Kick-off memo: teleoperated humanoid on a driven stand

Our customer is an integrator who installs remote-presence robots in science centres, one site at a time. A visitor or guide wears the control kit, and a full-size humanoid copies their head, arms and fingers. The kit is supplied separately and links at 2.4 GHz. The robot needs legs to look right, but it doesn't walk: it rides on its stand.

What they need:
- 22 driven axes in head, arms and hands.
- Adult size. At its lowest setting, arms down, it passes a doorway 800 mm wide and 2,000 mm high.
- Height adjustable by at least 150 mm, by one technician, to suit each site's counters.
- Reach from shoulder to grip of at least 550 mm.
- 2.5 kg in each hand, on a handle: carried with the arm down for a whole session, and held out at full reach for 20 s.
- At least 0.4 m/s, sideways too, turning on the spot. Floors have 5 mm ridges and ramps of 1 in 20.
- 24 V on board, with two hours between charges.
- At most 50 kg, so that two people can lift it over a step.
- An emergency stop to IEC 60204-1. The arms must not fall when the stop is pressed, the link is lost or the supply fails.
- Visitors will touch it: the legs must take a 50 N push.
- Hands get broken. The site's technician must be able to change one without disturbing the arm's drives.
- Some sites park it on a strap, 12 mm wide and 3 mm thick, at the front of the stand.

It works indoors, in the dry.

We expect to build 20 a year. We are a small robot workshop: no dedicated moulds or press tools for this job, and two fitters with hand tools put each one together.

---

**Standing up without walking**

I start with weight, because it loads everything else. My budget is 38 kg, but a rough sum of the pieces comes nearer 44 kg. I therefore size for 44 kg plus 5 kg of payload. If the robot rocks onto two wheels, each carries 49 × 9.81 / 2 = 240 N.

The legs could carry the trunk, but then both would have to telescope and lock together. I prefer one post behind them. A 35 mm square stainless rod slides in a 40 mm steel post, both with 2 mm walls. The legs become printed shells on slotted 20 × 40 profile. Hollow acetal struts hang from the hips and slide in the thighs with 2 mm of play.

The worst bending comes with both arms forward. The payloads give 5 × 9.81 × 0.85 m = 42 N m about the rod; arms and trunk roughly double that, so I take 85 N m. At a pair of clamp holes the rod's section modulus is about 2,080 mm³, which gives 41 MPa. Both shoulder swing drives at stall twist it with 76 N m. In a closed tube that is 76,000 / (2 × 33² × 2) = 17 MPa; slit lengthwise, the same tube would see over 400 MPa. The slot for the travel stop therefore lies low, and at the top setting still ends 32 mm below the post's mouth.

Height changes in 50 mm steps over 200 mm. A pin sets the step, and two screws pull the rod against the post's front wall to take up its play. A 150 N gas spring carries most of the upper body meanwhile.

For sideways travel, three omni wheels on a circle of 300 mm radius would put the nearest tipping edge only 150 mm from the centre. Four mecanum wheels put it at 250 mm fore and aft, without steering drives. At 95 rpm, 100 mm wheels give 0.50 m/s. Climbing a 5 mm ridge takes 120 N × 21.8 mm = 2.6 N m a wheel, against 2.7 rated and 8 peak. Each wheel has its own 12 mm axle in two 6901 bearings, 24 mm apart. The outer one sees about 880 N, and the axle there 15,400 / 170 = 91 MPa. The 6 kg battery hangs in a tray under the deck, leaving 15 mm to the floor below its screw heads. The crest of a 1 in 20 ramp needs about 6 mm.

**Arms that work against gravity**

The 22 axes are two in the head, five in each arm and five in each hand. A human-like shoulder starts with a side-to-side axis, so both shoulder axes would lift the arm in one pose or another. I make the first axis upright and the second fore and aft. Of the two, only the lift then fights gravity; the arm reaches forward by lifting and swinging. The price is that the swing can strike the trunk, so the controller must lift the arm first.

- Lift: 2.5 × 9.81 × 0.65 m = 16 N m, plus about 8 for the arm itself, makes 24. The 24 V servo gives 12.7 rated and 38 peak.
- Swing: about 10 N m to reach 60 degrees a second in 0.2 s, and under 2 N m on the ramp, from the same servo.
- Elbow: 2.5 × 9.81 × 0.383 m = 9.4 N m, plus forearm and hand, makes about 12. The 12 V servo gives 5.9 rated and 17.7 peak. Twist sees the same with the elbow bent.
- Wrist: the grip lies 23 mm off the axis, so 0.6 N m against 1.1 rated.
- Head: its 1.2 kg would have to sit 90 mm off the tilt axis to need the rated 1.1 N m.

All are bought servos with gears and driver inside; except in the fingers, their shafts get help from outside bearings. Swing and twist use the same turned spindle, each in two 6804 bearings, 24 mm apart. At the swing, the level arm makes about 30 N m, or 1,250 N a bearing, against a static rating of about 2.3 kN. The spindle's 20 mm journal, bored 8 mm, sees 39 MPa. At lift and elbow a fork straddles the servo, with a horn on the shaft and a flanged bearing behind. With the forearm bent, 12 N m across the lift axis becomes about 210 N at each side of the 56 mm fork.

Spindles and horns are 42CrMo4. At 38 N m, the edges of the 9 mm flats press with about 425 MPa, which 6061 would not bear. The arms' plates of 4 mm and more are 6061, cut by laser and drilled; blocks are milled, and the 3 mm cheeks and bent brackets are 5052. At the spindles' flanges, the horns and the wrist blocks, spring pins carry the torque, so that it doesn't rest on the screws' friction.

Hard stops keep the arms from swinging behind the shoulders. A lug milled under each carrier block meets one on the swing's housing 5 degrees back. At stall they press with 38 / 0.0244 = 1,560 N on 4.8 × 4 mm, or 81 MPa, and the upper one bends with 77 MPa. The lugs meet above the bearings, so the upper one takes 1,560 × 32.5 / 24 = 2,110 N. Added at its angle to the loaded arm's 1,250 N, that makes about 2.8 kN, more than the static rating. The controller must therefore end the swing before the lugs meet, and a joint that has stalled on them is to be checked for rough running. The twist has the same housing, where the lug stays idle.

**A fist that holds a handle**

Tendons would need retensioning on site. Instead a micro servo in the palm pushes a flat rod, and two links curl three phalanges. At full travel the servo's arm lies within about 8 degrees of the rod's line. With four fingers sharing 2.5 kg at the ends of their first phalanges, each rod carries 31 to 35 N on a lever of 1 mm or less: 0.03 N m against 0.15 rated. A smooth object held by friction is another matter; I expect about 1 kg, to be tested.

The palm is sintered nylon, with all five servo pockets in one piece. It sits on a spigot with a flat and is held by one cross screw. The finger leads plug into a block in the forearm, behind two shell screws.

**Skins, wiring and the stop**

At 20 a year without moulds, the shells are printed in resin and painted: 2.5 mm walls, 3 mm on chest and belly. Screws sit in deep wells and reach metal or bonded inserts. Resin also lets the 2.4 GHz antenna work from inside the belly.

The trunk cable loops behind the legs to pay out with the height. Arm cables are clipped at shoulder plate, rear cheek and elbow bracket, with slack loops between, and the hand cable crosses the elbow on its axis. On each board, supply leads of different voltages get plugs that don't fit each other.

With the present servo, a holding brake on the lift would have to sit on its back, exactly where the fork's second bearing goes. I leave it out and make the stop a controlled one, category 1: the arms are to be laid down within 3 s, then two contactors in series open. A delay relay opens them after 3 to 9 s whatever the controller does. On link loss the arms stay held under power.

**Building and servicing it**

The fitters build the frame and wheel drives first, then deck, post, power box and legs. The battery tray follows from below, then rod, spine, shoulders, arms and head. Cables go in before the shells close. The back shell has two screws of its own, so the stop button can be plugged in while the chest is open. Removing chest and belly exposes the control board.

**Against the memo**

The model below doesn't have the arm brakes that I ask for in this list; they must be in before it is released for building.

- 22 axes and 24 V: met.
- Adult size and doorway: met, 710 mm over outward thumbs and 1,800 mm high.
- Height travel: met, 200 mm. One technician can set it: of the 19 kg of body and empty arms, the gas spring leaves 19 × 9.81 - 150 = 36 N to lift, plus friction. Reach: met, about 650 mm.
- Payload: with the arm down, the torque is ample, but the knuckles glued into the palm are to be tested. Held out, lift, elbow and twist work at about twice their rating; 20 s of heating is to be tested.
- Speed: met forward, 0.50 m/s; sideways and turning on the spot the rollers may slip, to be tested. Ridges: to be tested. With both loaded arms forward, a front wheel carries 161 N and needs 3.5 N m, over its rating but under half its peak, so the drivers must allow that for the moment of climbing.
- Ramps: to be tested. With both loaded arms level and swung 70 degrees back, it would tip at about 6 degrees; the ramp is 3. A 50 N push at the height of the centre of gravity adds 50 / 481 = 0.10, or 6 degrees, and would tip it there. The stops therefore end the swing 5 degrees back. At full height, the stand's 25 kg lie at 0.17 m, the body's 10 kg at 1.38 m, and the level arms with their loads, 14 kg, at 1.71 m. That puts the centre of gravity 0.86 m up, and about 40 mm behind the wheels' middle with the arms out sideways. Arms and loads make 6.1 kg m about the swing axes, so straight ahead they move it 6.1 / 49 = 0.125 m forward. This leaves 250 - 85 = 165 mm, or 11 degrees; at the stops it is 13. Ramp and push need 9, so the wheelbase stays. The weight of braked servos has still to go into this sum.
- Two hours: to be tested. 24 V × 20 Ah allows an average of 240 W.
- Mass: 38 to 44 kg by estimate, without the arm brakes; to be weighed with them.
- Stop to IEC 60204-1, and arms on stop or link loss: to be tested. From the worst pose, 110 degrees of swing and then 100 of lift would take 3.5 s at 60 degrees a second, and the relay may open after 3. The controller must therefore bring the arm down to level while it swings, and lower it further with 50 degrees of swing still to go: 60 / 60 + 90 / 60 = 2.5 s, or 2.8 with the time to start and stop. On supply failure: missed. Resistors across the drive rails slow the fall, but nothing holds the arms. Lift, twist and elbow need servos with a spring-applied brake inside the case, strong enough for the loads above, which also holds the arms if the relay opens early; they will be heavier, and may need new brackets and shells.
- 50 N on a leg: the bar that ties legs to post sees 96 MPa if the push comes at its own height; the glued shells are to be tested. At the knee, a push could lever 50 × 410 / 139 = 147 N onto the bar, or 284 MPa, above the yield of 6061-T6. How much of that the foot's screws and the hip strut take must be worked out before release; if it is too little, the bar must be thicker.
- Hand change: met, with one cross screw, one forearm shell and the finger leads' plugs.
- Strap: met, with a 16 × 6 mm way under the front rail.

design.py (build123d, millimetres) builds the pieces and their assembly, and ends with product, the parts list, where each made piece names the folder of its shop programs. Part 1 of 5:

FILE: design.py
"""Teleoperated humanoid with 22 driven axes on a mecanum stand, without what its operator wears. Left is the robot's left, +x."""

import math
from functools import cache

from build123d import *


# ---- Skeleton, in the product's frame
DECK_Z = 100  # top of the deck
BODY_Y = 20  # plane of neck and arms
HIP_Z = 1000  # underside of the hip plate, origin of the torso
SWING_X = 105  # upright shoulder axis
LIFT_X, LIFT_Z = 185, 1501  # fore-and-aft shoulder axis
ARM_X = 218  # axis of twist and wrist
ELBOW_Z = 1232  # origin of the arm's shells
ELBOW_AHEAD = 16  # the elbow's axis lies before the arm's, so that the shells fold 115 degrees
WRIST_DROP = 298  # elbow to the face of the wrist hub
TILT_Z = 1629  # origin of the head
LEG_X, LEG_Y = 95, 10
POST_Y = 136
WHEEL_X, WHEEL_Y, WHEEL_R = 304, 250, 50
HEIGHT_TRAVEL, HEIGHT_STEP = 200, 50
RIGHT_TWIST, RIGHT_WRIST_TURN = 15, 60

# ---- Threads and holes. Screws in metal are set with medium threadlocker, but for the two clamp screws of the height rod
PITCH = {2: 0.4, 3: 0.5, 4: 0.7, 5: 0.8, 6: 1, 8: 1.25}
CLEAR = {3: 3.4, 4: 4.5, 5: 5.5, 6: 6.6, 8: 9}
HEAD_ROOM = {3: 6.5, 4: 8.5, 5: 10.5, 6: 11}
SINK = {3: 6.8, 4: 9.1}
LEAD_IN = 0.4
SLIP, TIGHT = 0.02, 0.01  # play a side of a pilot; interference of a bearing's rings
SIDE_THREAD, EAR_THREAD, END_THREAD = 10, 8, 18  # depths
PIN_D, PIN_L = 5, 12  # spring pins carry the torque of swing, lift, twist and elbow
LIP_BORE = 21  # behind a bearing of 24

# ---- Shells. Depths
WALL = 2.5
BOND = 0.1  # glue line between a panel and what it lies on
SEAM = 0.3  # half the gap between two shells
PRINT_PLAY = 0.3  # a side, where a printed piece takes another
GROOVE_W, GROOVE_DEEP = 4, 1.1
RELIEF, DOT_D = 1.5, 4  # how far rims and raised panels stand out; the small holes in the shells' fronts
PANEL = WALL + BOND  # how far a panel stands proud
ARMOUR_WALL, CHEST_GAP = 3, 0.4  # chest and belly, which take the knocks, and the gap between them
BOSS_D, INSERT_BOSS_D = 13, 14
BOSS_FLOOR = {3: 5, 4: 4, 5: 5}  # under a screw's head, by its size
FAR = 400

# Rounded bodies: z, x0, x1, y0, y1, fullness in front, fullness behind
TORSO = [(-55, -128, 128, -66, 142, 2.8, 3), (-8, -132, 132, -74, 145, 2.8, 3), (33, -133, 133, -79, 146, 2.8, 3), (63, -127, 127, -81, 142, 2.8, 3),
         (89, -119, 119, -82, 133, 2.8, 3), (134, -111, 111, -83, 112, 2.8, 3), (188, -110, 110, -86, 101, 2.8, 3), (232, -114, 114, -92, 102, 2.8, 3),
         (256, -121, 121, -97, 106, 2.8, 3), (296, -133, 133, -104, 112, 2.7, 3), (344, -139, 139, -106, 116, 2.7, 3), (403, -141, 141, -97, 113, 2.8, 3),
         (440, -126, 126, -69, 96, 2.7, 2.9), (468, -96, 96, -36, 64, 2.5, 2.6), (488, -66, 66, -31, 38, 2.3, 2.3)]
HEAD = [(-72, -19, 19, -88, -34, 2.2, 2.2), (-54, -39, 39, -97, 12, 2.1, 2.3), (-31, -55, 55, -102, 54, 2.1, 2.4), (0, -68, 68, -105, 80, 2.1, 2.4),
        (45, -74, 74, -105, 94, 2.3, 2.4), (89, -75, 75, -103, 98, 2.5, 2.4), (129, -71, 71, -92, 90, 2.6, 2.4), (151, -58, 58, -73, 72, 2.6, 2.4),
        (162, -34, 34, -44, 44, 2.4, 2.4), (166, -10, 10, -13, 13, 2.2, 2.2)]
JAW_KEEL = 0.3  # slope each side of the ridge down the mouth guard
UPPER_ARM = [(-4, -44, 49, -38, 50, 3.4, 3.4), (40, -45, 49, -39, 53, 3.4, 3.4), (90, -47, 50, -45, 57, 3.2, 3.6), (140, -47, 50, -45, 58, 3.2, 3.8),
             (174, -46, 48, -42, 57, 3.2, 3.8), (188, -42, 42, -39, 46, 2.8, 3), (196, -34, 34, -34, 35, 2.2, 2.2)]
CAP = [(-86, -30, 94, -57, 60, 3.6, 3.6), (-68, -40, 93, -57, 60, 3.6, 3.6), (-36, -60, 84, -53, 54, 3.6, 3.6), (0, -75, 63, -45, 45, 3.8, 3.8),
       (22, -78, 44, -41, 41, 4.4, 4.4), (38, -78, 22, -39, 39, 5, 5)]
# Faceted bodies: z, x0, x1, y0, y1, then width and depth of the front chamfers, and of the rear ones
FOREARM = [(-300, -37, 37, -33, 45, 15, 13, 13, 13), (-226, -39, 39, -36, 46, 15, 15, 14, 14), (-145, -43, 42, -40, 49, 15, 17, 16, 16),
           (-75, -47, 46, -42, 51, 17, 18, 18, 18), (-39, -45, 46, -38, 50, 17, 16, 18, 18), (-8, -44, 46, -36, 48, 17, 15, 18, 18)]
THIGH = [(405, -35, 35, -40, 42, 16, 18, 14, 14), (430, -39, 39, -45, 44, 20, 22, 15, 15), (480, -42, 42, -50, 46, 24, 26, 17, 17), (530, -48, 48, -55, 50, 28, 29, 20, 20),
         (635, -56, 56, -60, 58, 29, 31, 24, 24), (755, -61, 61, -62, 63, 27, 30, 26, 26), (862, -62, 62, -58, 62, 25, 26, 26, 26)]
SHIN = [(44, -34, 34, -35, 44, 17, 19, 10, 10), (90, -36, 36, -36, 45, 19, 20, 11, 11), (165, -36, 36, -38, 46, 20, 21, 11, 11), (245, -45, 45, -46, 56, 24, 26, 18, 18),
        (315, -50, 50, -52, 63, 28, 29, 22, 22), (366, -50, 50, -53, 60, 28, 29, 22, 22), (412, -45, 45, -49, 48, 25, 26, 18, 18)]
FACET_R = 6
FOOT = [(-206, -17, 17, -14, 14, 2.4, 2.4), (-198, -32, 32, -25, 25, 2.6, 2.6), (-179, -43, 43, -34, 34, 2.8, 2.8), (-142, -47, 47, -42, 42, 2.6, 2.6),
        (-100, -50, 50, -56, 56, 2.3, 2.3), (-55, -57, 57, -70, 70, 2.3, 2.3), (-10, -56, 56, -72, 72, 2.4, 2.4), (35, -46, 46, -62, 62, 2.6, 2.6),
        (58, -32, 32, -44, 44, 2.6, 2.6), (66, -16, 16, -24, 24, 2.4, 2.4)]  # along y; the upper half is the foot

# Outlines seen from the front, as x, z; of a symmetric one only the half at +x
TORSO_EDGE = [(27, -43), (150, 0), (150, 401), (114, 412), (91, 428), (71, 447), (57, 467), (44, 477), (33, 481)]
CHEST_EDGE = [(36, 206), (61, 181), (79, 181), (79, 285), (122, 259), (160, 252), (160, 500)]
CHEST_LINES = [[(24, 408), (43, 368), (21, 324), (23, 313), (79, 286)], [(24, 408), (40, 426), (61, 455)], [(43, 368), (64, 372), (84, 380), (130, 398)],
               [(10, 256), (33, 255), (64, 230), (74, 230)]]
CHEST_BARS = [(24, 408), (21, 324)]
BELLY_LINES = [[(60, 67), (128, 93)], [(35, 155), (61, 130), (104, 130)], [(83, 226), (108, 226)], [(83, 180), (104, 180)],
               [(45, 60), (33, 43), (26, 25), (22, 6), (21, -36)]]
BELLY_BARS = [(60, 67), (35, 155)]
HIP_PANEL = [(29, -39), (150, 3), (150, 97), (63, 65), (50, 56), (41, 44), (34, 28), (30, 10)]
HIP_LINE = [(64, 12), (92, 27), (129, 34)]
BELLY_TOP, SEAT_TOP = 290, 182
LENS_D, LENS_Z, LENS_SEAT = 52, 370, -101
SHOULDER_WINDOW = (71, 40)  # from this x outward, this far each side of the arms' plane
SIDE_VENT = (153, 16, 62, 338, 398)  # out to x, y0, y1, z0, z1
STOP_Z, STOP_SEAT = 300, 108  # stop button on the back
TORSO_SCREWS = {"chest": [(96, 340)], "belly": [(90, 230), (88, 120), (92, 60)]}
BACK_SCREW = (90, 290)  # a pair that keeps the back shell on while chest and belly are off
VISOR_EDGE = [(0, 29), (24, 30), (46, 34), (62, 40), (80, 47), (80, 71)]
HEAD_SPLIT, VISOR_END = -24, -33
CREST_W, CREST_HIGH = 44, 5
CREST_LENS = (28, 79, 124)  # width, z0, z1
BROW_LINE, CREST_LINE_Z = [(24, 116), (38, 128), (62, 134)], 133
MOUTH_GUARD = [(0, 17), (24, 18), (45, 22), (40, -26), (19, -58)]
JAW_LINE = [(-125, -65), (-72, -65), (105, -6)]  # the helmet's lower edge, as y, z
EAR_X, EAR_SEAT, EAR_Y, EAR_Z, EAR_W, EAR_H = 90, 77, 12, 39, 58, 96
HEAD_SCREWS = [(0, 90), (0, 126)]
CAP_EDGE = [(-14, -68), (10, -74), (34, -80), (110, -80), (110, 45), (12, 45), (4, 33)]  # closed by the round lobe
CAP_LOBE = (-4, -3, 37)  # centre x, z and radius
CAP_DOT = (-14, -35)
CAP_SLOT = (25, 20)  # half width and lowest z of the slot that lets the shoulder box pass
ARM_SEAM = [(19, -10), (19, 40), (26, 62), (28, 100), (26, 135), (18, 170), (5, 190), (5, 210)]
ARM_RIBS, ARM_RIB_W, ARM_RIB_X = (84, 121, 158), 48, -9
ARM_WAY_AT, ARM_WAY_D, ARM_WAY_LIP = (27, 54, 107), 24, 4  # the cables' way lies on the rear seam, and has a round lip
ARM_CHEVRON, ARM_DOTS = [(-36, 48), (-24, 60), (0, 60), (14, 48)], (51, 182)
ARM_PORTS, ARM_PORT_AT, ARM_PORT_WAY = [(133, 6), (100, 8), (68, 13)], (45, -26), (2, -1, 0)  # z and bore; they let air in to the servos
ARM_VENTS, ARM_VENT_X = (52, 60, 68, 146, 154, 162, 170), (-26, 10)  # slots in the back
ELBOW_GAP = 40  # each shell ends this far from the elbow's axis in front
FOREARM_SEAM = [(15, -310), (18, -200), (23, -90), (25, 0)]
BLADE = [(-11, -55), (-27, -103), (-17, -292), (-2, -292), (6, -103)]
OUTER_BLADE = [(40, -58), (32, -95), (26, -275), (31, -275), (43, -95)]
BLADE_HIGH = 1.8
FOREARM_NECK = [(-34, -36), (-24, -46), (0, -46), (8, -36)]
FOREARM_LINES, FOREARM_DOTS = [[(-35, -52), (-31, -94)], [(13, -62), (10, -94)]], [(10, -48), (18, -55), (11, -230)]
ARM_SCREWS, FOREARM_SCREWS = [(4, 62), (4, 100)], [(0, -110), (2, -235)]  # y, z
THIGH_TOP_EDGE = [(-70, 810), (-36, 822), (-28, 832), (22, 836), (70, 850)]
THIGH_EDGE = [(-80, 752), (-35, 778), (15, 800), (35, 787), (80, 750)]
THIGH_HEM = [(19, 507), (46, 534), (80, 540)]
SHIN_EDGE = [(9, 334), (40, 378), (80, 396)]
SHIN_HEM = [(14, 211), (30, 192), (80, 180)]
THIGH_TOP_FOOT, KNEE_SPAN, ANKLE_SPAN = 735, (318, 560), (48, 228)
KNEE_GUARD = [(8, 338), (29, 376), (38, 449), (31, 470), (16, 484)]
KNEE_CAP = [(4, 343), (25, 378), (30, 443), (25, 459), (14, 468)]
KNEE_FACE = -68
TONGUE = [(-166, 20), (-166, 39), (-84, 74), (-56, 104), (-24, 112), (-24, 20)]  # ridge on the instep, as y, z
TONGUE_W, TONGUE_DOT_Y, SOLE_T, FOOT_CUT = 15, -91, 7, 0.5
INSTEP = [(-96, 8, 67, 17, 46), (-167, 15, 40, 27, 24)]  # the facets that widen toward the toe: y, then half width and z of their top and of their foot
TOE_LINE = [(20, -173), (38, -183)]
ANKLE_LINE, ANKLE_PIVOT = [(31, 130), (19, 116), (19, 98)], (26, 86, 9)  # the pivot's x, z and diameter
THIGH_SCREWS, SHIN_SCREWS = [(10, 590), (-10, 680)], [(10, 250), (-10, 300)]
STRUT_D, STRUT_X, STRUT_Y, STRUT_L = 34, -7, -9, 345  # from the leg's axis
STRUT_BORE, STRUT_PLAY = (25, 240), 2  # hollow from below, and loose in the thigh
SPAR_Y, SPAR_L = 21, 693
BAR_Z, BAR_W, BAR_T = 139, 24, 4  # the bar between legs and post, above the deck

# ---- Aluminium profile 20 x 40, slot 6
RAIL_W, RAIL_H, RAIL_PITCH = 40, 20, 20
SLOT_MOUTH, SLOT_LIP, SLOT_WIDE, SLOT_DEEP, RAIL_CORE = 6.2, 1.8, 10.5, 5.5, 5
NUT_BALL_D, NUT_BALL_X = 3, 5.5  # the sprung ball that keeps a slot nut where it is pushed

# ---- Stand
FRAME_W, FRAME_L = 490, 540
DECK_T, DECK_FRONT = 4, -230
DECK_WINDOW, DECK_WINDOW_Y = (68, 150, 20), -85  # under each sole, to save weight: width, length, corner
BOX_WINDOW, BOX_WINDOW_Y = (88, 74, 10), -30  # and under the power box
DECK_HOLE = (146, 158, 12)  # a spare cable way: x, y, diameter
RAIL_Z = DECK_Z - DECK_T - RAIL_H / 2
RAIL_X = (FRAME_W - RAIL_W) / 2
DECK_SCREWS = [(s * (RAIL_X - RAIL_PITCH / 2), y) for s in (1, -1) for y in (-200, 25)]
REAR_DECK_SCREWS = [(s * 205, WHEEL_Y + RAIL_PITCH / 2) for s in (1, -1)]
SADDLE, SADDLE_WAY, SADDLE_SCREW_X = (50, 15, 10), (16, 6), 17  # under the front rail: width, height, thickness, and the way for a tether's strap
AXLE_BLOCK = (35, 42)  # along the axle, across
AXLE_END, AXLE_FLAT, AXLE_GRUB, WHEEL_GRUB, GRUB_WAY = 96, 5, 15, 59, 5.5  # from the motor's face
ROLLERS, ROLLER_R, ROLLER_L, WHEEL_W = 8, 11, 50, 48
AXLE_D, AXLE_BEARING = 12, (12, 24, 6)  # 6901
MOTOR_PCD, MOTOR_BOSS, MOTOR_SHAFT = 32, 25, 8
POST_W, POST_WALL, POST_L = 40, 2, 750
ROD_W, ROD_L, TUBE_R = 35, 590, 3
ROD_Y = POST_Y - POST_W / 2 + POST_WALL + ROD_W / 2  # the clamp draws the rod against the post's front wall
CLAMP_Z, LOCK_Z = 806, 688  # the two clamp screws and the lock pin
ROD_STOP, ROD_STOP_Z = 4, 616
CLAMP_OUT = 21 * 360  # the turn that takes a clamp screw out
POST_SCREW_X, POST_SCREW_Z, PLUG_L, ROD_BOLT = 6, 37, 48, 9
PLUG_PLAY, SEAM_GROOVE = 0.3, (16, 0.6)  # the plugs are milled this much under the bore measured on each batch of tube, clear its seam, and are bedded in epoxy
PIN_HOLE, LOCK_PIN_L, ROD_DOT_Z = 8.4, 53.5, 872
NUT_PLATE, NUT_PLATE_WINDOWS = (25, 8, HEIGHT_TRAVEL + 16), (16, 20)  # width, thickness, length; size and pitch of the two lightening holes in each step
GAS_SPRING, GAS_SPRING_Y, GAS_SEAT = (18, 252, 8), POST_Y + 4, (10, 6)  # tube, its length, rod; the seat in the post's plug
FOOT_FLANGE, FOOT_SPIGOT, FOOT_FLUTE = 4, 20, 3  # the rod's foot; its flute also clears the stop screw's tip
RIVET_HOLE, RIVET_HEAD, RIVET_L = 7, 0.6, 11.9  # M5 rivet nut
BAR_Y = POST_Y - POST_W / 2 - RIVET_HEAD - BAR_T  # the leg bar's front
CLINCH_HOLE, WASHER = 4.2, {3: (3.2, 7, 0, 0.5), 5: (5.3, 10, 0, 1)}
BATTERY, BATTERY_Y, BATTERY_HOLES = (360, 200, 54), 90, (300, 160)
TRAY_T, TRAY_SPAN, TRAY_Y, TRAY_DROP, TRAY_SCREW_Y = 2, 384, (-130, 200), 58, (-100, 170)
DRIVER_AT, DRIVER_HOLES = (90, -75), (66, 50)
CONVERTER, CONVERTER_AT = (44, 140, 72), (-209, 165)
POWER_BOX, POWER_BOX_AT = (116, 160, 117), (-126, 170)  # its far side, behind the right leg
POWER_WAY, POWER_WAY_AT = (84, 30, 10), (-6, 35)  # a collar under the box lines this cable way through the deck
TRUNK_WAY, TRUNK_WAY_Y, TRUNK_CLIP_X = (14, 17), 8, -52  # notch in the lid's lower edge, and the clip on the deck before it
POST_CLIP_Z, POST_CLIP_SLOPE = 260, 35  # on the post's back; the trunk cable's loop for the height travel begins here
CONTACTOR, CONTACTOR_HOLES, CONTACTOR_Y, CONTACTOR_Z = (38, 55, 37), 36, (-11, -51), 52  # width, height, depth; they lie behind the power board
BREAKER, BREAKER_BOSS, BREAKER_HOLES, BREAKER_AT = (19, 63.5, 47), (17, 34), 52.4, (-36, 61)  # the main switch, in the box's rear wall
LUG_REACH, LUG_T, LID_SCREW = 7, 2.5, 5.5
POWER_BOARD, CONTROL_BOARD, BOARD_T, BOARD_R, BOARD_EDGE = (120, 96), (140, 100), 1.6, 3, 5
POWER_PLUGS = {"drive": (-52, 2), "ground": (-4, -40), "wheels": (-12, -22), "trunk": (-12, 0), "to converter": (-12, 22), "from converter": (-12, 40), "trunk 12 V": (32, 40),
               "trunk signals": (11, 8), "wheel signals": (11, -5), "contactors": (27, -6), "start": (43, -6), "taps": (18, -41), "charge socket": (41, -41)}
POWER_FUSES = {"wheels": (-33, -22), "trunk": (-33, 0), "to converter": (-33, 22), "trunk 12 V": (10, 40)}
MEGA_FIT_PEG_D, MEGA_FIT_PEG_AT = 3, (8, -3)  # the two pegs of the 12 V trunk's Mega-Fit header
CONTROL_PLUGS = {"trunk": (0, 24), "trunk 12 V": (0, 9), "trunk signals": (0, -7), "stop": (0, 42), "swing": (45, 41), "arm": (26, 18), "hand": (26, -19),
                 "head": (10, -18), "to regulator": (59, 25), "from regulator": (40, -43), "radio": (-42, -43)}

# ---- Servos, with the output on z and the long end toward -x
BIG = {"length": 120, "width": 68, "thick": 35, "nose": 30, "holes": [(x, y) for x in (24, -84) for y in (28, -28)]}
MID = {"length": 76.5, "width": 64, "thick": 33, "nose": 28, "holes": [(x, y) for x in (22, -22) for y in (26, -26)]}
SHAFT_D, SHAFT_FLATS, SHAFT_L, CASE_THREAD, BUS_SOCKET = 12, 9, 10, 9, 21
SOCKET = (SHAFT_D + 2 * SLIP, SHAFT_FLATS + 2 * SLIP, 2)  # pocket that takes the shaft: length, width, corner
SHAFT_GRUB = 6  # this far from the servo's face a set screw clamps the shaft's flat against the socket's far wall
STANDOFF_AF, STANDOFF_H, STANDOFF_THREAD = 7, 10, 8  # M4; they leave room for that set screw between servo and plate
EAR_HOLES = [(x, y) for x in (14.65, -34.85) for y in (5, -5)]  # standard servo, 49.5 x 10
SPLINE_D, SPLINE_ROOT, SPLINE_TEETH = 5.9, 5.4, 25

# ---- Spindle of swing and twist, from the top of its plate
JOINT_PLATE_T, PLATE_BORE = 6, 29.5
RECESS_D, RECESS_DEEP, HOUSING_SPIGOT_L = 36, 2, 1.8  # H7 in the plate: it centres the housing's spigot, and its floor bears the lower outer ring
SERVO_FACE = -JOINT_PLATE_T - STANDOFF_H
SPINDLE_BEARING = (20, 32, 7)  # 6804
HOUSING_D, HOUSING_H, HOUSING_LIP, HOUSING_PCD = 56, 31, 2, 44
STALK_D, FLANGE_D, FLANGE_T, FLANGE_TOP, FLANGE_PCD, SPINDLE_END = 23, 42, 5, 45, 32, SERVO_FACE + 1.5
SPINDLE_BORE = (8, 48)  # to save weight
PILOT_D, PILOT_H = 12, 2
CARRIER_HOLE_ANGLE, FLANGE_PIN_PCD = 30, 30  # the yoke base's screws lie a quarter turn from the carrier's
SWING_LUG = (22, 26.8, 20, 5)  # the lugs that stop the arm's backward swing: radii, half their angle, and the height of the housing's
SWING_BACK = 45 - 2 * SWING_LUG[2]  # where they meet, behind the shoulder
# ---- Horn and idler of lift and elbow, from the servo's face
HORN_D, HORN_GAP, HORN_FACE, HORN_PCD = 36, 1.5, 10.5, 26
IDLER_BEARING, IDLER_FLANGE = (8, 16, 5), (18, 1)  # F688
IDLER_FLOAT = 0.3  # each way along its pin: it takes up the scatter of the servo's thickness
CHEEK_T, SHEET_T = 4, 3
CARRIER_END, CARRIER_FLOOR, CARRIER_TOE = 10, 6, 34
CARRIER_SCREWS = (-14, 23)  # heights from the lift axis
YOKE_TOP, YOKE_T, YOKE_L, YOKE_SCREW_X, YOKE_PIN_X = -47, 10, 56, 21, 11
CAP_SCREW_Y = 8
# ---- Block and hub of wrists, pan and tilt, from the top of the servo's ears
BLOCK_W, BLOCK_H, BLOCK_NOSE, BLOCK_TAIL, BLOCK_LIP = 54, 23.5, 19.5, 39.5, 2
BLOCK_SIDE_X, BLOCK_FOOT_Y, BLOCK_PIN = 11, 20, (5, 17.5)
HUB_BEARING = (15, 24, 5)  # 6802, in pairs
HUB_END, HUB_FACE, HUB_D, HUB_T, HUB_PCD = 9.6, 28.5, 35, 4, 26
SPIGOT_D, SPIGOT_L, SPIGOT_FLAT, SPIGOT_BORE, SPIGOT_PLAY = 16, 14, 6.5, 6.5, 0.15  # it centres and turns what the hub carries
NECK_D, NECK_WALL, NECK_WAY, NECK_WAY_Z, NECK_DISC_T, TILT_BLOCK_X = 56, 2, 16, 20, 8, -2
CABLE_WAY, DISC_WAY_AT, LEAD_WAY = 12, (-12, 12), 10  # their bushes pass a servo plug of 7.9 x 2.7, and the camera's smaller one
HEAD_FRAME_Y, CAMERA_Z, CAMERA_HOLES = -37, 51, 20

# ---- Torso frame, from the torso's origin
HIP_T = 10
SHOULDER_Z = 416  # top of the shoulder plate
SPINE_X, SPINE_Y = 40, 60
BOARD_TRAY_Z, BOARD_TRAY_SCREWS = (48, 352), (66, 330)
CONTROL_Z, MODULE_X, MODULE_Z, MODULE = 250, SPINE_X, 135, (62, 84, 26)
SMA_D, SMA_PITCH, SMA_L, SMA_NUT = 6.35, 0.706, 9, 5  # the radio computer's SMA jack, 1/4-36 UNS: its height, and the thread that the plug takes
ANTENNA_D, ANTENNA_L, ANTENNA_OUT, ANTENNA_Z = 10, 100, 30, 25  # its whip stands off the case's lid, and its jack above the case's middle
SPACER_H = 8
PLATE_WAY, TRAY_WAY = (44, 20, 8), (46, 26, 8)  # cable ways in shoulder plate and board tray: length, width, corner
TRUNK_CLIP_Z, ARM_CLIP_AT = 64, (58, 32)
CLIP_D, SMALL_CLIP_D, CLIP_T, CLIP_W, CLIP_REACH = 12, 6, 1.2, 10, 8  # P-clips: bundles, band, and from a bundle's side to its screw
CLIP_SCREW, SMALL_CLIP_SCREW = CLIP_D / 2 + CLIP_REACH, SMALL_CLIP_D / 2 + CLIP_REACH
CHEEK_CLIPS, BRACKET_CLIP, RAIL_CLIP, HAND_CLIP = (-64, -17), (18, 81), (2, -70), (8, -21)  # the screw of the cheek's pair, and the bundles of the others
LEAD_BLOCK, LEAD_BLOCK_Z, LEAD_BLOCK_HOLES = (22, 44, 12), -180, 30  # in the forearm

# ---- Hand, from the wrist hub. In a finger's frame x runs along it, y toward the palm side, z across
FINGERS = {"thumb": (51, -28, 66, 1, 24), "index": (36, -89, 9, 1, 24), "middle": (15, -96, 0, -1, 52), "ring": (-10, -92, -8, 1, 52),
           "little": (-31, -80, -15, -1, 24)}  # knuckle x, z, splay, side of its rod, rod length
THUMB_ROLL = 45  # about its own length, so that it curls onto the index finger
PALM = [(-21, 0), (21, 0), (35, -15), (40, -40), (43, -81), (22, -89), (-8, -86), (-35, -72), (-28, -30)]
PALM_FRONT, PALM_BACK = -14, 13
KNUCKLE_Y = 7
HAND_PLATE_T, HAND_SCREWS = 1.5, [(-17.5, -74), (3, -78), (25, -80)]
PHALANX = (38, 27, 27)
PHALANX_T, LINK_T, FINGER_PLAY = 4, 1.5, 0.2
LINK_PIN = (3, 5.2)  # from a finger joint, ahead and aside
CRANK = 7  # the rod's pin lies this far behind and back of the knuckle
ARM_R, ARM_START, GRIP = 7, 210, 135  # the servo's arm, its angle when open, and its travel: it ends in line with the rod, which locks the fist round a handle
EYE_R, JOINT_R, KNUCKLE_L = 2.8, 4.5, 16
PIVOT_SCREW, LINK_SCREW = (4, 3, 3.5, 6, 1.8), (3, 2, 2.5, 5, 1.4)  # shoulder, thread and its length, head and its height
PIVOT_HOLE, LINK_HOLE = PIVOT_SCREW[0] + 0.1, LINK_SCREW[0] + 0.1
MICRO = (12, 23, 21, 6)  # finger servo: along the finger, deep, across, axis from its back
POCKET_PLAY = 0.25
SERVO_GRUB_Z, SERVO_GRUB_L = -10, 6  # an M3 set screw clamps each finger servo against its pocket's wall on the wrist's side
NUT_AF, NUT_H = 5.5, 2.4  # its nut, ISO 4032 M3, lies in a groove of the opposite wall


# ---------------------------------------------------------------- shared forms

LOW, HIGH = (Align.CENTER, Align.CENTER, Align.MIN), (Align.CENTER, Align.CENTER, Align.MAX)


def stations(rows, offset, count):
    """Rows at even steps on curves that never overshoot the given ones, moved outward by offset."""
    steps = [math.hypot(b[0] - a[0], max(abs(v - u) for u, v in zip(a[1:5], b[1:5]))) for a, b in zip(rows, rows[1:])]
    rates = [[(v - u) / h for u, v in zip(a, b)] for a, b, h in zip(rows, rows[1:], steps)]
    slopes = [rates[0], *([2 * p * q / (p + q) if p * q > 0 else 0 for p, q in zip(a, b)] for a, b in zip(rates, rates[1:])), rates[-1]]
    even = []
    for i in range(count):
        s, k = i * sum(steps) / (count - 1), 0
        while k < len(steps) - 1 and s > steps[k]:
            s, k = s - steps[k], k + 1
        t, h = s / steps[k], steps[k]
        even.append([(1 + 2 * t) * (1 - t) ** 2 * a + t * (1 - t) ** 2 * h * p + t * t * (3 - 2 * t) * b + t * t * (t - 1) * h * q
                     for a, b, p, q in zip(rows[k], rows[k + 1], slopes[k], slopes[k + 1])])
    moved, ways = [], (-1, 1, -1, 1)
    for k, row in enumerate(even):
        a, b = even[max(k - 1, 0)], even[min(k + 1, count - 1)]
        flare = [way * (b[i] - a[i]) / (b[0] - a[0]) for i, way in enumerate(ways, 1)]
        mean = sum(flare) / 4
        rise = -offset * mean / math.hypot(1, mean)
        moved.append([row[0] + rise, *(v + way * (offset * math.hypot(1, f) + f * rise) for v, way, f in zip(row[1:5], ways, flare)), *row[5:]])
    return moved


def oval(z, x0, x1, y0, y1, front, back, keel=None):
    """A full oval at height z; with keel it has a ridge in front."""
    points, count = [], 24
    for k in range(count + 1):
        turn = 2 * math.pi * k / count + (math.pi / 2 if keel is None else -math.pi / 2)
        c, s = math.cos(turn), math.sin(turn)
        full = front if s < 0 else back
        r = (abs(c) ** full + abs(s) ** full) ** (-1 / full)
        x = (x1 - x0) / 2 * r * c
        lean = keel * abs(x) * (1 - abs(r * c)) ** 2 if keel and s < 0 else 0
        points.append(Vector((x0 + x1) / 2 + x, (y0 + y1) / 2 + (y1 - y0) / 2 * r * s + lean, z))
    pace = (points[1] - points[0]).X
    ends = [Vector(pace, way * abs(pace) * (keel or 0), 0) for way in (1, -1)]
    return Wire([Edge.make_spline(points, ends, parameters=list(range(count + 1)), scale=False)])


def rounded_body(rows, offset=0, count=20, keel=None, at=Plane.XY):
    ridge = lambda z: None if keel is None else keel * min(max((75 - z) / 45, 0), 1)
    return Solid.make_loft([at * oval(*row, ridge(row[0])) for row in stations(rows, offset, count)])


def faceted_body(rows, offset=0, count=20):
    wires = []
    for z, x0, x1, y0, y1, *chamfers in stations(rows, offset, count):
        fw, fd, bw, bd = (c + 0.6 * offset for c in chamfers)
        corners = [(x0 + fw, y0), (x1 - fw, y0), (x1, y0 + fd), (x1, y1 - bd), (x1 - bw, y1), (x0 + bw, y1), (x0, y1 - bd), (x0, y0 + fd)]
        wires.append(rounded_outline(corners, FACET_R + offset, z))
    return Solid.make_loft(wires)


def rounded_outline(corners, radius, z=0):
    """A closed outline with a radius, or one of a list, at every corner."""
    points, arcs = [Vector(x, y, z) for x, y in corners], []
    radii = radius if isinstance(radius, list) else [radius] * len(points)
    for a, b, c, r in zip(points[-1:] + points[:-1], points, points[1:] + points[:1], radii):
        u, v = (a - b).normalized(), (c - b).normalized()
        half = math.radians(u.get_angle(v)) / 2
        arcs.append((b + u * (r / math.tan(half)), b + (u + v).normalized() * (r / math.sin(half) - r), b + v * (r / math.tan(half))) if r else (b, b, b))
    edges = []
    for arc, following, r in zip(arcs, arcs[1:] + arcs[:1], radii):
        if r:
            edges.append(Edge.make_three_point_arc(*arc))
        edges.append(Edge.make_line(arc[2], following[0]))
    return Wire(edges)


def outline(corners, radius=0):
    face = Face(rounded_outline(corners, radius))
    return face if face.normal_at().Z > 0 else -face


def both_sides(half):
    return half + [(-x, z) for x, z in half[::-1] if x]


def stroke(points, width):
    """The outline of a line of that width through the points."""
    line, left, right = [Vector(*p) for p in points], [], []
    for k, p in enumerate(line):
        ways = [(b - a).normalized() for a, b in zip(line[max(k - 1, 0):k + 1], line[max(k - 1, 0) + 1:k + 2])]
        mean = (ways[0] + ways[-1]).normalized()
        side = Vector(-mean.Y, mean.X) * (width / 2 / mean.dot(ways[0]))
        left.append(((p + side).X, (p + side).Y))
        right.append(((p - side).X, (p - side).Y))
    return outline(left + right[::-1])


def along_y(face, y0=-FAR, y1=FAR):
    """A prism whose outline is given as x, z."""
    return Solid.extrude(Plane.XZ.offset(-y0) * face, (0, y1 - y0, 0))


def along_x(face, x0=-FAR, x1=FAR):
    """A prism whose outline is given as y, z."""
    return Solid.extrude(Plane.YZ.offset(x0) * face, (x1 - x0, 0, 0))


def along_z(face, z0, z1):
    return Solid.extrude(Plane.XY.offset(z0) * face, (0, 0, z1 - z0))


def slab(x0=-FAR, x1=FAR, y0=-FAR, y1=FAR, z0=-FAR, z1=3 * FAR):
    return Solid.make_box(x1 - x0, y1 - y0, z1 - z0, Plane((x0, y0, z0)))


def peg(at, way, d, length):
    return Solid.make_cylinder(d / 2, length, Plane(at, z_dir=way))


def panel_lines(lines, bars, floor):
    """Grooves in a front face, mirrored about x = 0, down to the body floor."""
    with BuildSketch() as pattern:
        for line in lines:
            add(stroke(line, GROOVE_W))
            add(stroke([(-x, z) for x, z in line], GROOVE_W))
        for x, z in bars:
            add(stroke([(-x - 1, z), (x + 1, z)], GROOVE_W))
    return [piece for face in pattern.faces() for piece in (along_y(face, y1=-15) - floor).solids()]


def front_dots(points):
    holes(face_y(-FAR / 4, -1), points, DOT_D, FAR / 4 - 15)


def on_circle(d, start=45, count=4):
    return [(d / 2 * math.cos(a := math.radians(start + 360 / count * k)), d / 2 * math.sin(a)) for k in range(count)]


def holes(plane, points, d, depth=FAR):
    """Plain holes into the part being built, from the plane against its normal."""
    add([peg(plane.from_local_coords(p), -plane.z_dir, d, depth) for p in points], mode=Mode.SUBTRACT)


def tapped(plane, points, size, depth):
    """Blind threads, drilled three pitches deeper."""
    holes(plane, points, size, depth)
    holes(plane, points, round(size - PITCH[size], 1), depth + 3 * PITCH[size])


def counterbored(plane, points, size, deep, depth=FAR):
    holes(plane, points, CLEAR[size], depth)
    holes(plane, points, HEAD_ROOM[size], deep)


def countersunk(plane, points, size, depth=FAR):
    holes(plane, points, CLEAR[size], depth)
    add([Solid.make_cone(SINK[size] / 2, 1, SINK[size] / 2 - 1, Plane(plane.from_local_coords(p), z_dir=-plane.z_dir)) for p in points], mode=Mode.SUBTRACT)


def lead_in(plane, d):
    add(Solid.make_cone(d / 2 + LEAD_IN, d / 2 - LEAD_IN, 2 * LEAD_IN, Plane(plane.origin, z_dir=-plane.z_dir)), mode=Mode.SUBTRACT)


def screw_bosses(seats, way, within, size):
    """Bosses from their seats along way to the shell, each with a well for its screw."""
    add([peg(seat, way, BOSS_D, 200) & within for seat in seats])
    add([peg(seat, way, CLEAR[size], 200) for seat in seats], mode=Mode.SUBTRACT)
    add([peg(Vector(seat) + Vector(way) * BOSS_FLOOR[size], way, HEAD_ROOM[size], 200) for seat in seats], mode=Mode.SUBTRACT)


def insert_bosses(seats, way, within):
    """Bosses with a hole for a bonded M4 insert."""
    add([peg(seat, way, INSERT_BOSS_D, 200) & within for seat in seats])
    add([peg(seat, way, 5.1, 11) for seat in seats], mode=Mode.SUBTRACT)


def other_hand(part):
    with BuildPart() as twin:
        add(part)
        mirror(about=Plane.YZ, mode=Mode.REPLACE)
    return twin.part


def face_x(x, way):
    """A face across x that looks along way; its coordinates are y, z when way is 1."""
    return Plane((x, 0, 0), x_dir=(0, way, 0), z_dir=(way, 0, 0))


def face_y(y, way):
    """A face across y that looks along way; its coordinates are x, z when way is -1."""
    return Plane((0, y, 0), x_dir=(-way, 0, 0), z_dir=(0, way, 0))


def face_z(z, way=1):
    """A face across z; its coordinates are x, y when way is 1, and x, -y when it is -1."""
    return Plane((0, 0, z), x_dir=(1, 0, 0), z_dir=(0, 0, way))


def shaft(low_end, high_end):
    """A solid of revolution from its two ends, each listed as (radius, z) from the end face toward the middle."""
    return turned([(0, low_end[0][1]), *low_end, *high_end[::-1], (0, high_end[0][1])])


def nose(r, z, way, chamfer=LEAD_IN):
    """The chamfered end of a diameter at z; way points off the piece."""
    return [(r - chamfer, z), (r, z - way * chamfer)]


def circlip_groove(groove, top):
    d, width = groove
    add(turned([(d / 2, top - width), (d, top - width), (d, top), (d / 2, top)]), mode=Mode.SUBTRACT)


def turned(profile):
    """Revolves (radius, z) points about z."""
    return Solid.revolve(Plane.XZ * outline(profile), 360, Axis.Z)


# ---------------------------------------------------------------- torso shells

TRAY_BACK = SPINE_Y - RAIL_W / 2
TRAY_FACE = TRAY_BACK - SHEET_T


@cache
def torso(offset):
    return rounded_body(TORSO, offset, 24)


@cache
def torso_shell(outer, inner):
    """The wall between two offsets of the torso, closed along the shoulder scoops and under the hips."""
    inside = [(x, z + WALL * 1.1) if z < 200 else (x - WALL * 0.6 * (x < 150), z - WALL * 1.1) for x, z in TORSO_EDGE]
    radii = [4, 0, 0, 60, 60, 60, 25, 15, 10]
    with BuildPart() as shell:
        add(torso(outer) & along_y(outline(both_sides(TORSO_EDGE), radii + radii[::-1])))
        add(torso(inner) & along_y(outline(both_sides(inside), radii + radii[::-1])), mode=Mode.SUBTRACT)
        x, y = SHOULDER_WINDOW
        add([slab(x, FAR, -y, y, 396), slab(-FAR, -x, -y, y, 396), peg((0, 0, 440), (0, 0, 1), NECK_D + 6, 60)], mode=Mode.SUBTRACT)
        add(slab(-ROD_W / 2 - 12, ROD_W / 2 + 12, -2, ROD_Y - BODY_Y + ROD_W / 2 + 3, -60, -15), mode=Mode.SUBTRACT)  # rod and trunk cable
        for s in (1, -1):
            with BuildSketch(Plane.XY.offset(-60)):
                with Locations((s * (LEG_X + STRUT_X), (LEG_Y + STRUT_Y - BODY_Y) / 2)):
                    SlotCenterToCenter(BODY_Y - LEG_Y - STRUT_Y, STRUT_D + 4, rotation=90)
            extrude(amount=62, mode=Mode.SUBTRACT)
    return shell.part


def torso_seats(points, y):
    return [(s * x, y, z) for x, z in points for s in (1, -1)]


def make_chest():
    proud = CHEST_GAP + ARMOUR_WALL
    with BuildPart() as chest:
        add(torso_shell(proud, CHEST_GAP) & along_y(outline(both_sides(CHEST_EDGE), 3), y1=-SEAM))
        add(panel_lines(CHEST_LINES, CHEST_BARS, torso(proud - GROOVE_DEEP)), mode=Mode.SUBTRACT)
        add(peg((0, LENS_SEAT + WALL, LENS_Z), (0, -1, 0), LENS_D + 8, 11.5))  # rim round the lens
        add(peg((0, LENS_SEAT, LENS_Z), (0, -1, 0), LENS_D + 2 * PRINT_PLAY, 20), mode=Mode.SUBTRACT)
        insert_bosses(torso_seats(TORSO_SCREWS["chest"], TRAY_FACE), (0, -1, 0), torso(proud - GROOVE_DEEP - 0.4))
    return chest.part


def make_chest_lens():
    with BuildPart() as lens:
        with BuildSketch(Plane.XZ):
            with BuildLine():
                Polyline((0, 13), (0, 0), (LENS_D / 2, 0), (LENS_D / 2, 10), (LENS_D / 2 - 3, 10), (LENS_D / 2 - 3, 8))
                RadiusArc((LENS_D / 2 - 3, 8), (0, 13), -56)
            make_face()
        revolve(axis=Axis.Z)
    return lens.part


def make_belly():
    with BuildPart() as belly:
        add(torso_shell(0, -ARMOUR_WALL) & slab(y1=-SEAM, z1=BELLY_TOP))
        add(panel_lines(BELLY_LINES, BELLY_BARS, torso(-GROOVE_DEEP)), mode=Mode.SUBTRACT)
        insert_bosses(torso_seats(TORSO_SCREWS["belly"], TRAY_FACE), (0, -1, 0), torso(-GROOVE_DEEP - 0.5))
    return belly.part


@cache
def make_left_hip_panel():
    with BuildPart() as panel:
        add(torso(PANEL) & along_y(outline(HIP_PANEL, [2, 0, 0, 6, 30, 30, 40, 40]), y1=-SEAM))
        add(torso(BOND), mode=Mode.SUBTRACT)
        add(along_y(stroke(HIP_LINE, GROOVE_W), y1=-8) - torso(PANEL - GROOVE_DEEP), mode=Mode.SUBTRACT)
    return panel.part


def make_right_hip_panel():
    return other_hand(make_left_hip_panel())


def make_back_shell():
    x, y0, y1, z0, z1 = SIDE_VENT
    with BuildPart() as back:
        add(torso_shell(0, -WALL) & slab(y0=SEAM, z0=SEAT_TOP + SEAM))
        add((along_x(outline([(y0, z0), (y1, z0 + 10), (y1, z1 - 4), (y0, z1 - 4)], 6), -x, x) - torso(-WALL / 2)).solids())  # air scoops under the arms
        add([slab(y0=y0 + 8, y1=y1 - 8, z0=z, z1=z + 4) for z in range(z0 + 14, z1 - 12, 10)], mode=Mode.SUBTRACT)
        add([along_y(outline([(s * 42, z), (s * 78, z), (s * 78, z + 4), (s * 42, z + 4)], 1.5), 60) for s in (1, -1) for z in range(255, 325, 10)], mode=Mode.SUBTRACT)  # vents
        add(peg((0, STOP_SEAT - 3, STOP_Z), (0, 1, 0), 62, 10))
        add([peg((0, STOP_SEAT, STOP_Z), (0, 1, 0), 56, 20), peg((0, 90, STOP_Z), (0, 1, 0), 22.3, 40)], mode=Mode.SUBTRACT)  # 22 mm panel hole
        screw_bosses(torso_seats(TORSO_SCREWS["chest"] + TORSO_SCREWS["belly"][:1] + [BACK_SCREW], TRAY_BACK), (0, 1, 0), torso(-WALL / 2), 4)
    return back.part


def make_seat_shell():
    with BuildPart() as seat:
        add(torso_shell(0, -WALL) & slab(y0=SEAM, z1=SEAT_TOP - SEAM))
        screw_bosses(torso_seats(TORSO_SCREWS["belly"][1:], TRAY_BACK), (0, 1, 0), torso(-WALL / 2), 4)
    return seat.part


# ---------------------------------------------------------------- helmet

@cache
def head(offset):
    return rounded_body(HEAD, offset, 22, JAW_KEEL)


@cache
def helmet():
    sweep = math.tan(math.radians(30))
    reach = NECK_D / 2 / math.cos(math.radians(30)) + 3
    with BuildPart() as shell:
        add(head(0))
        add(head(CREST_HIGH) & slab(-CREST_W / 2, CREST_W / 2, z0=VISOR_EDGE[-1][1] + 2))
        add(head(RELIEF) & along_y(outline(both_sides(MOUTH_GUARD)), y1=-50))
        add(head(-WALL), mode=Mode.SUBTRACT)
        add(along_x(outline(JAW_LINE + [(JAW_LINE[-1][0], -90), (JAW_LINE[0][0], -90)])), mode=Mode.SUBTRACT)
        add(along_x(outline([(-reach, 0), (reach, 0), (reach + 80 * sweep, -80), (-reach - 80 * sweep, -80)]), -NECK_D / 2 - 3, NECK_D / 2 + 3), mode=Mode.SUBTRACT)  # room for the neck
    return shell.part


def crest_window(play):
    w, z0, z1 = CREST_LENS
    return along_y(outline(both_sides([(w / 2 + play, z0 - play), (w / 2 + play, z1 + play)]), 2), y1=-60)


def make_face_shell():
    with BuildPart() as face:
        add(helmet() & slab(y1=HEAD_SPLIT - SEAM))
        add(along_y(outline(both_sides(VISOR_EDGE[1:])), y1=VISOR_END), mode=Mode.SUBTRACT)
        add(crest_window(PRINT_PLAY) - head(CREST_HIGH - 2), mode=Mode.SUBTRACT)
        add(panel_lines([BROW_LINE], [], head(-GROOVE_DEEP)), mode=Mode.SUBTRACT)
        add(panel_lines([], [(CREST_W / 2, CREST_LINE_Z)], head(CREST_HIGH - 2)), mode=Mode.SUBTRACT)
        insert_bosses([(x, HEAD_FRAME_Y - SHEET_T, z) for x, z in HEAD_SCREWS], (0, -1, 0), head(-GROOVE_DEEP - 0.5))
    return face.part


def make_skull_shell():
    with BuildPart() as skull:
        add(helmet() & slab(y0=HEAD_SPLIT + SEAM))
        with BuildSketch() as pad:
            with Locations((EAR_Y, EAR_Z)):
                SlotOverall(EAR_H - 8, EAR_W - 8, rotation=90)
        add((along_x(pad.face(), BOND - EAR_SEAT, EAR_SEAT - BOND) - head(-WALL / 2)).solids())
        screw_bosses([(x, HEAD_FRAME_Y, z) for x, z in HEAD_SCREWS], (0, 1, 0), head(-WALL / 2), 4)
    return skull.part


def make_visor():
    with BuildPart() as visor:
        add(head(-WALL - BOND) & slab(y1=HEAD_SPLIT - 3, z0=VISOR_EDGE[0][1] - 6, z1=VISOR_EDGE[-1][1] + 7))
        add(head(-WALL - BOND - 1.5), mode=Mode.SUBTRACT)
    return visor.part


def make_crest_lens():
    with BuildPart() as lens:
        add(head(CREST_HIGH + 0.4) & crest_window(0))
        add(head(CREST_HIGH - 2 + BOND), mode=Mode.SUBTRACT)
    return lens.part


def make_ear_pod():
    """Its axis is z; it stands on a flat pad of the skull shell."""
    with BuildPart() as pod:
        with BuildSketch():
            SlotOverall(EAR_H, EAR_W)
        extrude(amount=EAR_X - EAR_SEAT)
        fillet(pod.edges().group_by(Axis.Z)[-1], 5)
        with BuildSketch(Plane.XY.offset(EAR_X - EAR_SEAT)):
            SlotOverall(EAR_H - 26, EAR_W - 26)
        extrude(amount=-1.5, mode=Mode.SUBTRACT)
        with BuildSketch():
            SlotOverall(EAR_H - 16, EAR_W - 16)
        extrude(amount=EAR_X - EAR_SEAT - 4, mode=Mode.SUBTRACT)
    return pod.part


# ---------------------------------------------------------------- arm shells, from the arm's axis at the elbow's height

BRACKET_FACE = MID["thick"] / 2 + SHEET_T
RAIL_FACE = MID["thick"] / 2 + HORN_FACE + CHEEK_T


@cache
def make_left_shoulder_cap():
    """From the lift axis."""
    x, z, r = CAP_LOBE
    with BuildSketch() as edge:
        add(outline(CAP_EDGE + [(x - r * 0.92, z - r * 0.38)]))
        with Locations((x, z)):
            Circle(r)
    with BuildPart() as cap:
        add(rounded_body(CAP, 0, 12) & along_y(edge.face()))
        add(rounded_body(CAP, -WALL, 12), mode=Mode.SUBTRACT)
        front_dots([CAP_DOT])
        half, low = CAP_SLOT
        add(along_x(outline([(-half, low), (half, low), (half, 60), (-half, 60)], 6)), mode=Mode.SUBTRACT)
        screw_bosses([(ARM_X - LIFT_X + YOKE_L / 2, y, YOKE_TOP - YOKE_T / 2) for y in (CAP_SCREW_Y, -CAP_SCREW_Y)], (1, 0, 0), rounded_body(CAP, -WALL / 2, 12), 4)
    return cap.part


def make_right_shoulder_cap():
    return other_hand(make_left_shoulder_cap())


@cache
def upper_arm(offset):
    return rounded_body(UPPER_ARM, offset, 16)


def beside(seam, way):
    """All that lies on one side of a seam."""
    return along_y(outline([(x + way * SEAM, z) for x, z in seam] + [(way * 100, seam[-1][1]), (way * 100, seam[0][1])]))


def elbow_mitre(way, rear):
    """What a shell keeps above (way 1) or below the elbow, so that the arm folds; behind the axis it ends at rear."""
    lean = (ELBOW_GAP - rear) * 0.6
    return along_x(outline([(-80, way * ELBOW_GAP), (-ELBOW_AHEAD - 22, way * ELBOW_GAP), (-ELBOW_AHEAD - 22 + lean, way * rear), (80, way * rear), (80, way * 320), (-80, way * 320)]))


def arm_way():
    """Each shell has half of it, so that they close round the cables."""
    plane = Plane(ARM_WAY_AT, x_dir=(4, -1, 0), z_dir=(1, 4, 0))
    add(plane * Solid.make_cylinder(ARM_WAY_D / 2, 30, Plane.XY.offset(-15)), mode=Mode.SUBTRACT)
    add(plane * Solid.make_torus(ARM_WAY_D / 2, ARM_WAY_LIP))


@cache
def make_left_biceps_shell():
    proud = 1.2
    with BuildPart() as shell:
        add(upper_arm(proud) & slab(z0=ELBOW_GAP, z1=UPPER_ARM[-1][0] - 1))
        for z in ARM_RIBS:
            with BuildSketch() as rib:
                with BuildLine():
                    ends = (ARM_RIB_X - ARM_RIB_W / 2, z + 3), (ARM_RIB_X + ARM_RIB_W / 2, z + 7)
                    ThreePointArc(ends[0], (ARM_RIB_X, z - 4), ends[1])
                    ThreePointArc(ends[0], (ARM_RIB_X, z + 2), ends[1])
                make_face()
            add(along_y(rib.face(), y1=-20) - upper_arm(-0.8), mode=Mode.SUBTRACT)
        add(along_y(stroke(ARM_CHEVRON, GROOVE_W), y1=-20) - upper_arm(0), mode=Mode.SUBTRACT)
        add(upper_arm(-WALL), mode=Mode.SUBTRACT)
        add(peg((0, 0, 180), (0, 0, 1), HOUSING_D + 3, 30), mode=Mode.SUBTRACT)
        arm_way()
        add(beside(ARM_SEAM, -1), mode=Mode.INTERSECT)
        add([along_y(outline([(x, z + dz) for x, dz in zip(ARM_VENT_X + ARM_VENT_X[::-1], (0, 0, 4, 4))], 1.5), 30) for z in ARM_VENTS], mode=Mode.SUBTRACT)
        front_dots([(ARM_RIB_X, z) for z in ARM_DOTS])
        screw_bosses([(-BRACKET_FACE, y, z) for y, z in ARM_SCREWS], (-1, 0, 0), upper_arm(-0.8), 3)
    return shell.part

def make_right_biceps_shell():
    return other_hand(make_left_biceps_shell())


@cache
def make_left_triceps_shell():
    port = lambda z, d: peg(Vector(*ARM_PORT_AT, z) - Vector(ARM_PORT_WAY) * 5, ARM_PORT_WAY, d, 25)
    with BuildPart() as shell:
        add(upper_arm(0) & slab(z1=UPPER_ARM[-1][0] - 1))
        add([port(z, d + 6) & upper_arm(RELIEF) for z, d in ARM_PORTS])
        add(upper_arm(-WALL), mode=Mode.SUBTRACT)
        add([peg((0, 0, 180), (0, 0, 1), HOUSING_D + 3, 30), *[port(z, d) for z, d in ARM_PORTS]], mode=Mode.SUBTRACT)
        arm_way()
        add(beside(ARM_SEAM, 1), mode=Mode.INTERSECT)
        add(elbow_mitre(1, 4), mode=Mode.INTERSECT)
        screw_bosses([(BRACKET_FACE, y, z) for y, z in ARM_SCREWS], (1, 0, 0), upper_arm(-WALL / 2), 3)
    return shell.part


def make_right_triceps_shell():
    return other_hand(make_left_triceps_shell())


@cache
def forearm(offset):
    return faceted_body(FOREARM, offset)


def forearm_half(way, rear):
    with BuildPart() as shell:
        add(forearm(0) & slab(z0=2 - WRIST_DROP))
        add(forearm(-WALL), mode=Mode.SUBTRACT)
        add(beside(FOREARM_SEAM, way), mode=Mode.INTERSECT)
        add(elbow_mitre(-1, rear), mode=Mode.INTERSECT)
        screw_bosses([(way * RAIL_FACE, y, z) for y, z in FOREARM_SCREWS], (way, 0, 0), forearm(-WALL / 2), 4)
    return shell.part


@cache
def make_left_inner_forearm_shell():
    with BuildPart() as shell:
        add(forearm_half(-1, 30))
        add(along_y(outline(FOREARM_NECK), y1=-20), mode=Mode.SUBTRACT)
        add([along_y(stroke(line, GROOVE_W), y1=-20) - forearm(-GROOVE_DEEP) for line in FOREARM_LINES], mode=Mode.SUBTRACT)
        front_dots(FOREARM_DOTS)
    return shell.part


def make_right_inner_forearm_shell():
    return other_hand(make_left_inner_forearm_shell())


@cache
def make_left_outer_forearm_shell():
    with BuildPart() as shell:
        add(forearm_half(1, 16))
        add((forearm(BLADE_HIGH) & along_y(outline(OUTER_BLADE, 1.5), y1=-15)) - forearm(-GROOVE_DEEP))
    return shell.part


def make_right_outer_forearm_shell():
    return other_hand(make_left_outer_forearm_shell())


@cache
def make_left_forearm_blade():
    with BuildPart() as blade:
        add(forearm(BLADE_HIGH) & along_y(outline(BLADE, 1.5), y1=-20))
        add(forearm(BOND), mode=Mode.SUBTRACT)
    return blade.part


def make_right_forearm_blade():
    return other_hand(make_left_forearm_blade())


# ---------------------------------------------------------------- leg shells, from the leg's axis on the deck

SPAR_BACK = SPAR_Y + RAIL_H / 2


@cache
def thigh(offset):
    return faceted_body(THIGH, offset)


@cache
def shin(offset):
    return faceted_body(SHIN, offset, 24)


def spar_way():
    return slab(-RAIL_W / 2 - PRINT_PLAY, RAIL_W / 2 + PRINT_PLAY, SPAR_Y - RAIL_H / 2 - PRINT_PLAY, SPAR_BACK + PRINT_PLAY)


@cache
def make_left_thigh_top():
    below = lambda drop: along_y(outline([(x, z - drop) for x, z in THIGH_TOP_EDGE] + [(70, THIGH_TOP_FOOT - drop), (-70, THIGH_TOP_FOOT - drop)]))
    with BuildPart() as top:
        add(thigh(0) & below(0))
        add(thigh(-WALL) & below(WALL + 0.5), mode=Mode.SUBTRACT)
        add(peg((STRUT_X, STRUT_Y, 762), (0, 0, 1), STRUT_D + 2 * (STRUT_PLAY + 3), 70))  # sleeve round the hip strut
        add(along_z(outline([(STRUT_X - 26, -42), (STRUT_X + 26, -42), (STRUT_X + 26, 24), (STRUT_X - 26, 24)], 8), 820, 842))
        add(peg((STRUT_X, STRUT_Y, 750), (0, 0, 1), STRUT_D + 2 * STRUT_PLAY, 120), mode=Mode.SUBTRACT)
    return top.part


def make_right_thigh_top():
    return other_hand(make_left_thigh_top())


def armour(body, edge, y0, y1):
    with BuildPart() as plate:
        add(body(PANEL) & along_y(outline(edge, 4), y0, y1))
        add(body(BOND), mode=Mode.SUBTRACT)
    return plate.part


@cache
def make_left_thigh_front():
    return armour(thigh, THIGH_EDGE + both_sides(THIGH_HEM[::-1]), -FAR, 0)


def make_right_thigh_front():
    return other_hand(make_left_thigh_front())


def make_thigh_back():
    with BuildPart() as back:
        add(armour(thigh, both_sides([(80, THIGH_HEM[-1][1]), (80, 764)]), BOND, FAR))
        screw_bosses([(x, SPAR_BACK, z) for x, z in THIGH_SCREWS], (0, 1, 0), thigh(PANEL / 2), 5)
    return back.part


def make_knee():
    low, high = KNEE_SPAN
    waist = SHIN[-1][0]
    with BuildPart() as knee:
        add(thigh(0) & slab(z0=waist + 10, z1=high))
        add(shin(0) & slab(z0=low, z1=waist - 2))
        add(along_z(outline([(-32, -36), (32, -36), (32, 38), (-32, 38)], 12), waist - 6, waist + 14))
        add(thigh(-WALL) & slab(z0=waist + 13), mode=Mode.SUBTRACT)
        add(shin(-WALL) & slab(z1=waist - 5), mode=Mode.SUBTRACT)
        add([spar_way(), along_z(outline([(-26, -30), (26, -30), (26, 8), (-26, 8)], 8), low, high)], mode=Mode.SUBTRACT)
        add(along_y(outline(both_sides(KNEE_CAP), 3), KNEE_FACE + 10, -38) - shin(-WALL / 2) - thigh(-WALL / 2))  # pad for the knee guard
        add(along_y(outline(both_sides([(15, 488), (15, 503)]), 3), y1=-30) - thigh(-GROOVE_DEEP), mode=Mode.SUBTRACT)
    return knee.part


def make_knee_guard():
    with BuildPart() as guard:
        sections = [(KNEE_FACE + 10 - BOND, KNEE_GUARD), (KNEE_FACE + 3, [(x + 2, z + (z - 410) / 25) for x, z in KNEE_CAP])]
        add(Solid.make_loft([Plane.XZ.offset(-y) * rounded_outline(both_sides(edge), 3) for y, edge in sections], ruled=True))
    return guard.part


def make_knee_cap():
    with BuildPart() as cap:
        add(along_y(outline(both_sides(KNEE_CAP), 3), KNEE_FACE - 6, KNEE_FACE + 3 - BOND))
        add(along_x(outline([(KNEE_FACE + 1.5, 335), (KNEE_FACE - 5, 405), (KNEE_FACE - 5, 445), (KNEE_FACE + 1.5, 476), (0, 476), (0, 335)], [0, 200, 60, 0, 0, 0])), mode=Mode.INTERSECT)
    return cap.part


def shin_edge():
    return both_sides(SHIN_HEM + SHIN_EDGE[::-1])


def make_shin_front():
    return armour(shin, shin_edge(), -FAR, 0)


def make_shin_back():
    with BuildPart() as back:
        add(armour(shin, both_sides([(80, SHIN_HEM[-1][1] + 8), (80, SHIN_EDGE[-1][1] - 12)]), BOND, FAR))
        screw_bosses([(x, SPAR_BACK, z) for x, z in SHIN_SCREWS], (0, 1, 0), shin(PANEL / 2), 5)
    return back.part


def make_ankle():
    (low, high), (x, z, d) = ANKLE_SPAN, ANKLE_PIVOT
    with BuildPart() as ankle:
        add(shin(0) & slab(z0=low, z1=high))
        add(panel_lines([ANKLE_LINE], [], shin(-GROOVE_DEEP)), mode=Mode.SUBTRACT)
        add([peg((s * x, -15, z), (0, -1, 0), d, 30) & shin(RELIEF) for s in (1, -1)])
        front_dots(pair(x, z))
        add(shin(-WALL), mode=Mode.SUBTRACT)
        add(shin(-WALL / 2) & slab(y0=0, z0=BAR_Z - 10, z1=BAR_Z + 10))  # saddle on the spar
        add(spar_way(), mode=Mode.SUBTRACT)
        add(along_y(outline(both_sides([(19, BAR_Z - 9), (19, BAR_Z + 9)]), 8), SPAR_BACK, BAR_Y - LEG_Y))  # reaches the leg bar
        holes(face_y(SPAR_BACK, -1), [(x, BAR_Z) for x in (RAIL_PITCH / 2, -RAIL_PITCH / 2)], CLEAR[5])
        add(slab(-TONGUE_W / 2 - 1, TONGUE_W / 2 + 1, y1=0, z1=TONGUE[4][1] + SOLE_T + 4), mode=Mode.SUBTRACT)
    return ankle.part


def foot(offset):
    return rounded_body(FOOT, offset, 18, at=Plane((0, 0, 0), x_dir=(1, 0, 0), z_dir=(0, 1, 0)))


def make_foot():
    """It stands on the sole at FOOT_CUT."""
    with BuildPart() as shoe:
        add(foot(0) & slab(z0=FOOT_CUT))
        add(along_x(outline(TONGUE, [0, 3, 60, 10, 3, 0]), -TONGUE_W / 2, TONGUE_W / 2))
        add(Solid.make_loft([Plane.XZ.offset(-y) * rounded_outline(both_sides([(top, high), (base, low)]), 0) for y, top, high, base, low in INSTEP], ruled=True))
        add(along_z(stroke(both_sides(TOE_LINE[::-1]), GROOVE_W), 8, 60) - foot(-GROOVE_DEEP), mode=Mode.SUBTRACT)
        holes(face_z(TONGUE[2][1] + 4), [(0, TONGUE_DOT_Y)], DOT_D + 1, 12)
        add(foot(-WALL), mode=Mode.SUBTRACT)
        add(Pos(0, 0, FOOT_CUT - SOLE_T) * (shin(0.5) - slab(-TONGUE_W / 2 - 0.5, TONGUE_W / 2 + 0.5, y1=-20)), mode=Mode.SUBTRACT)
    return shoe.part
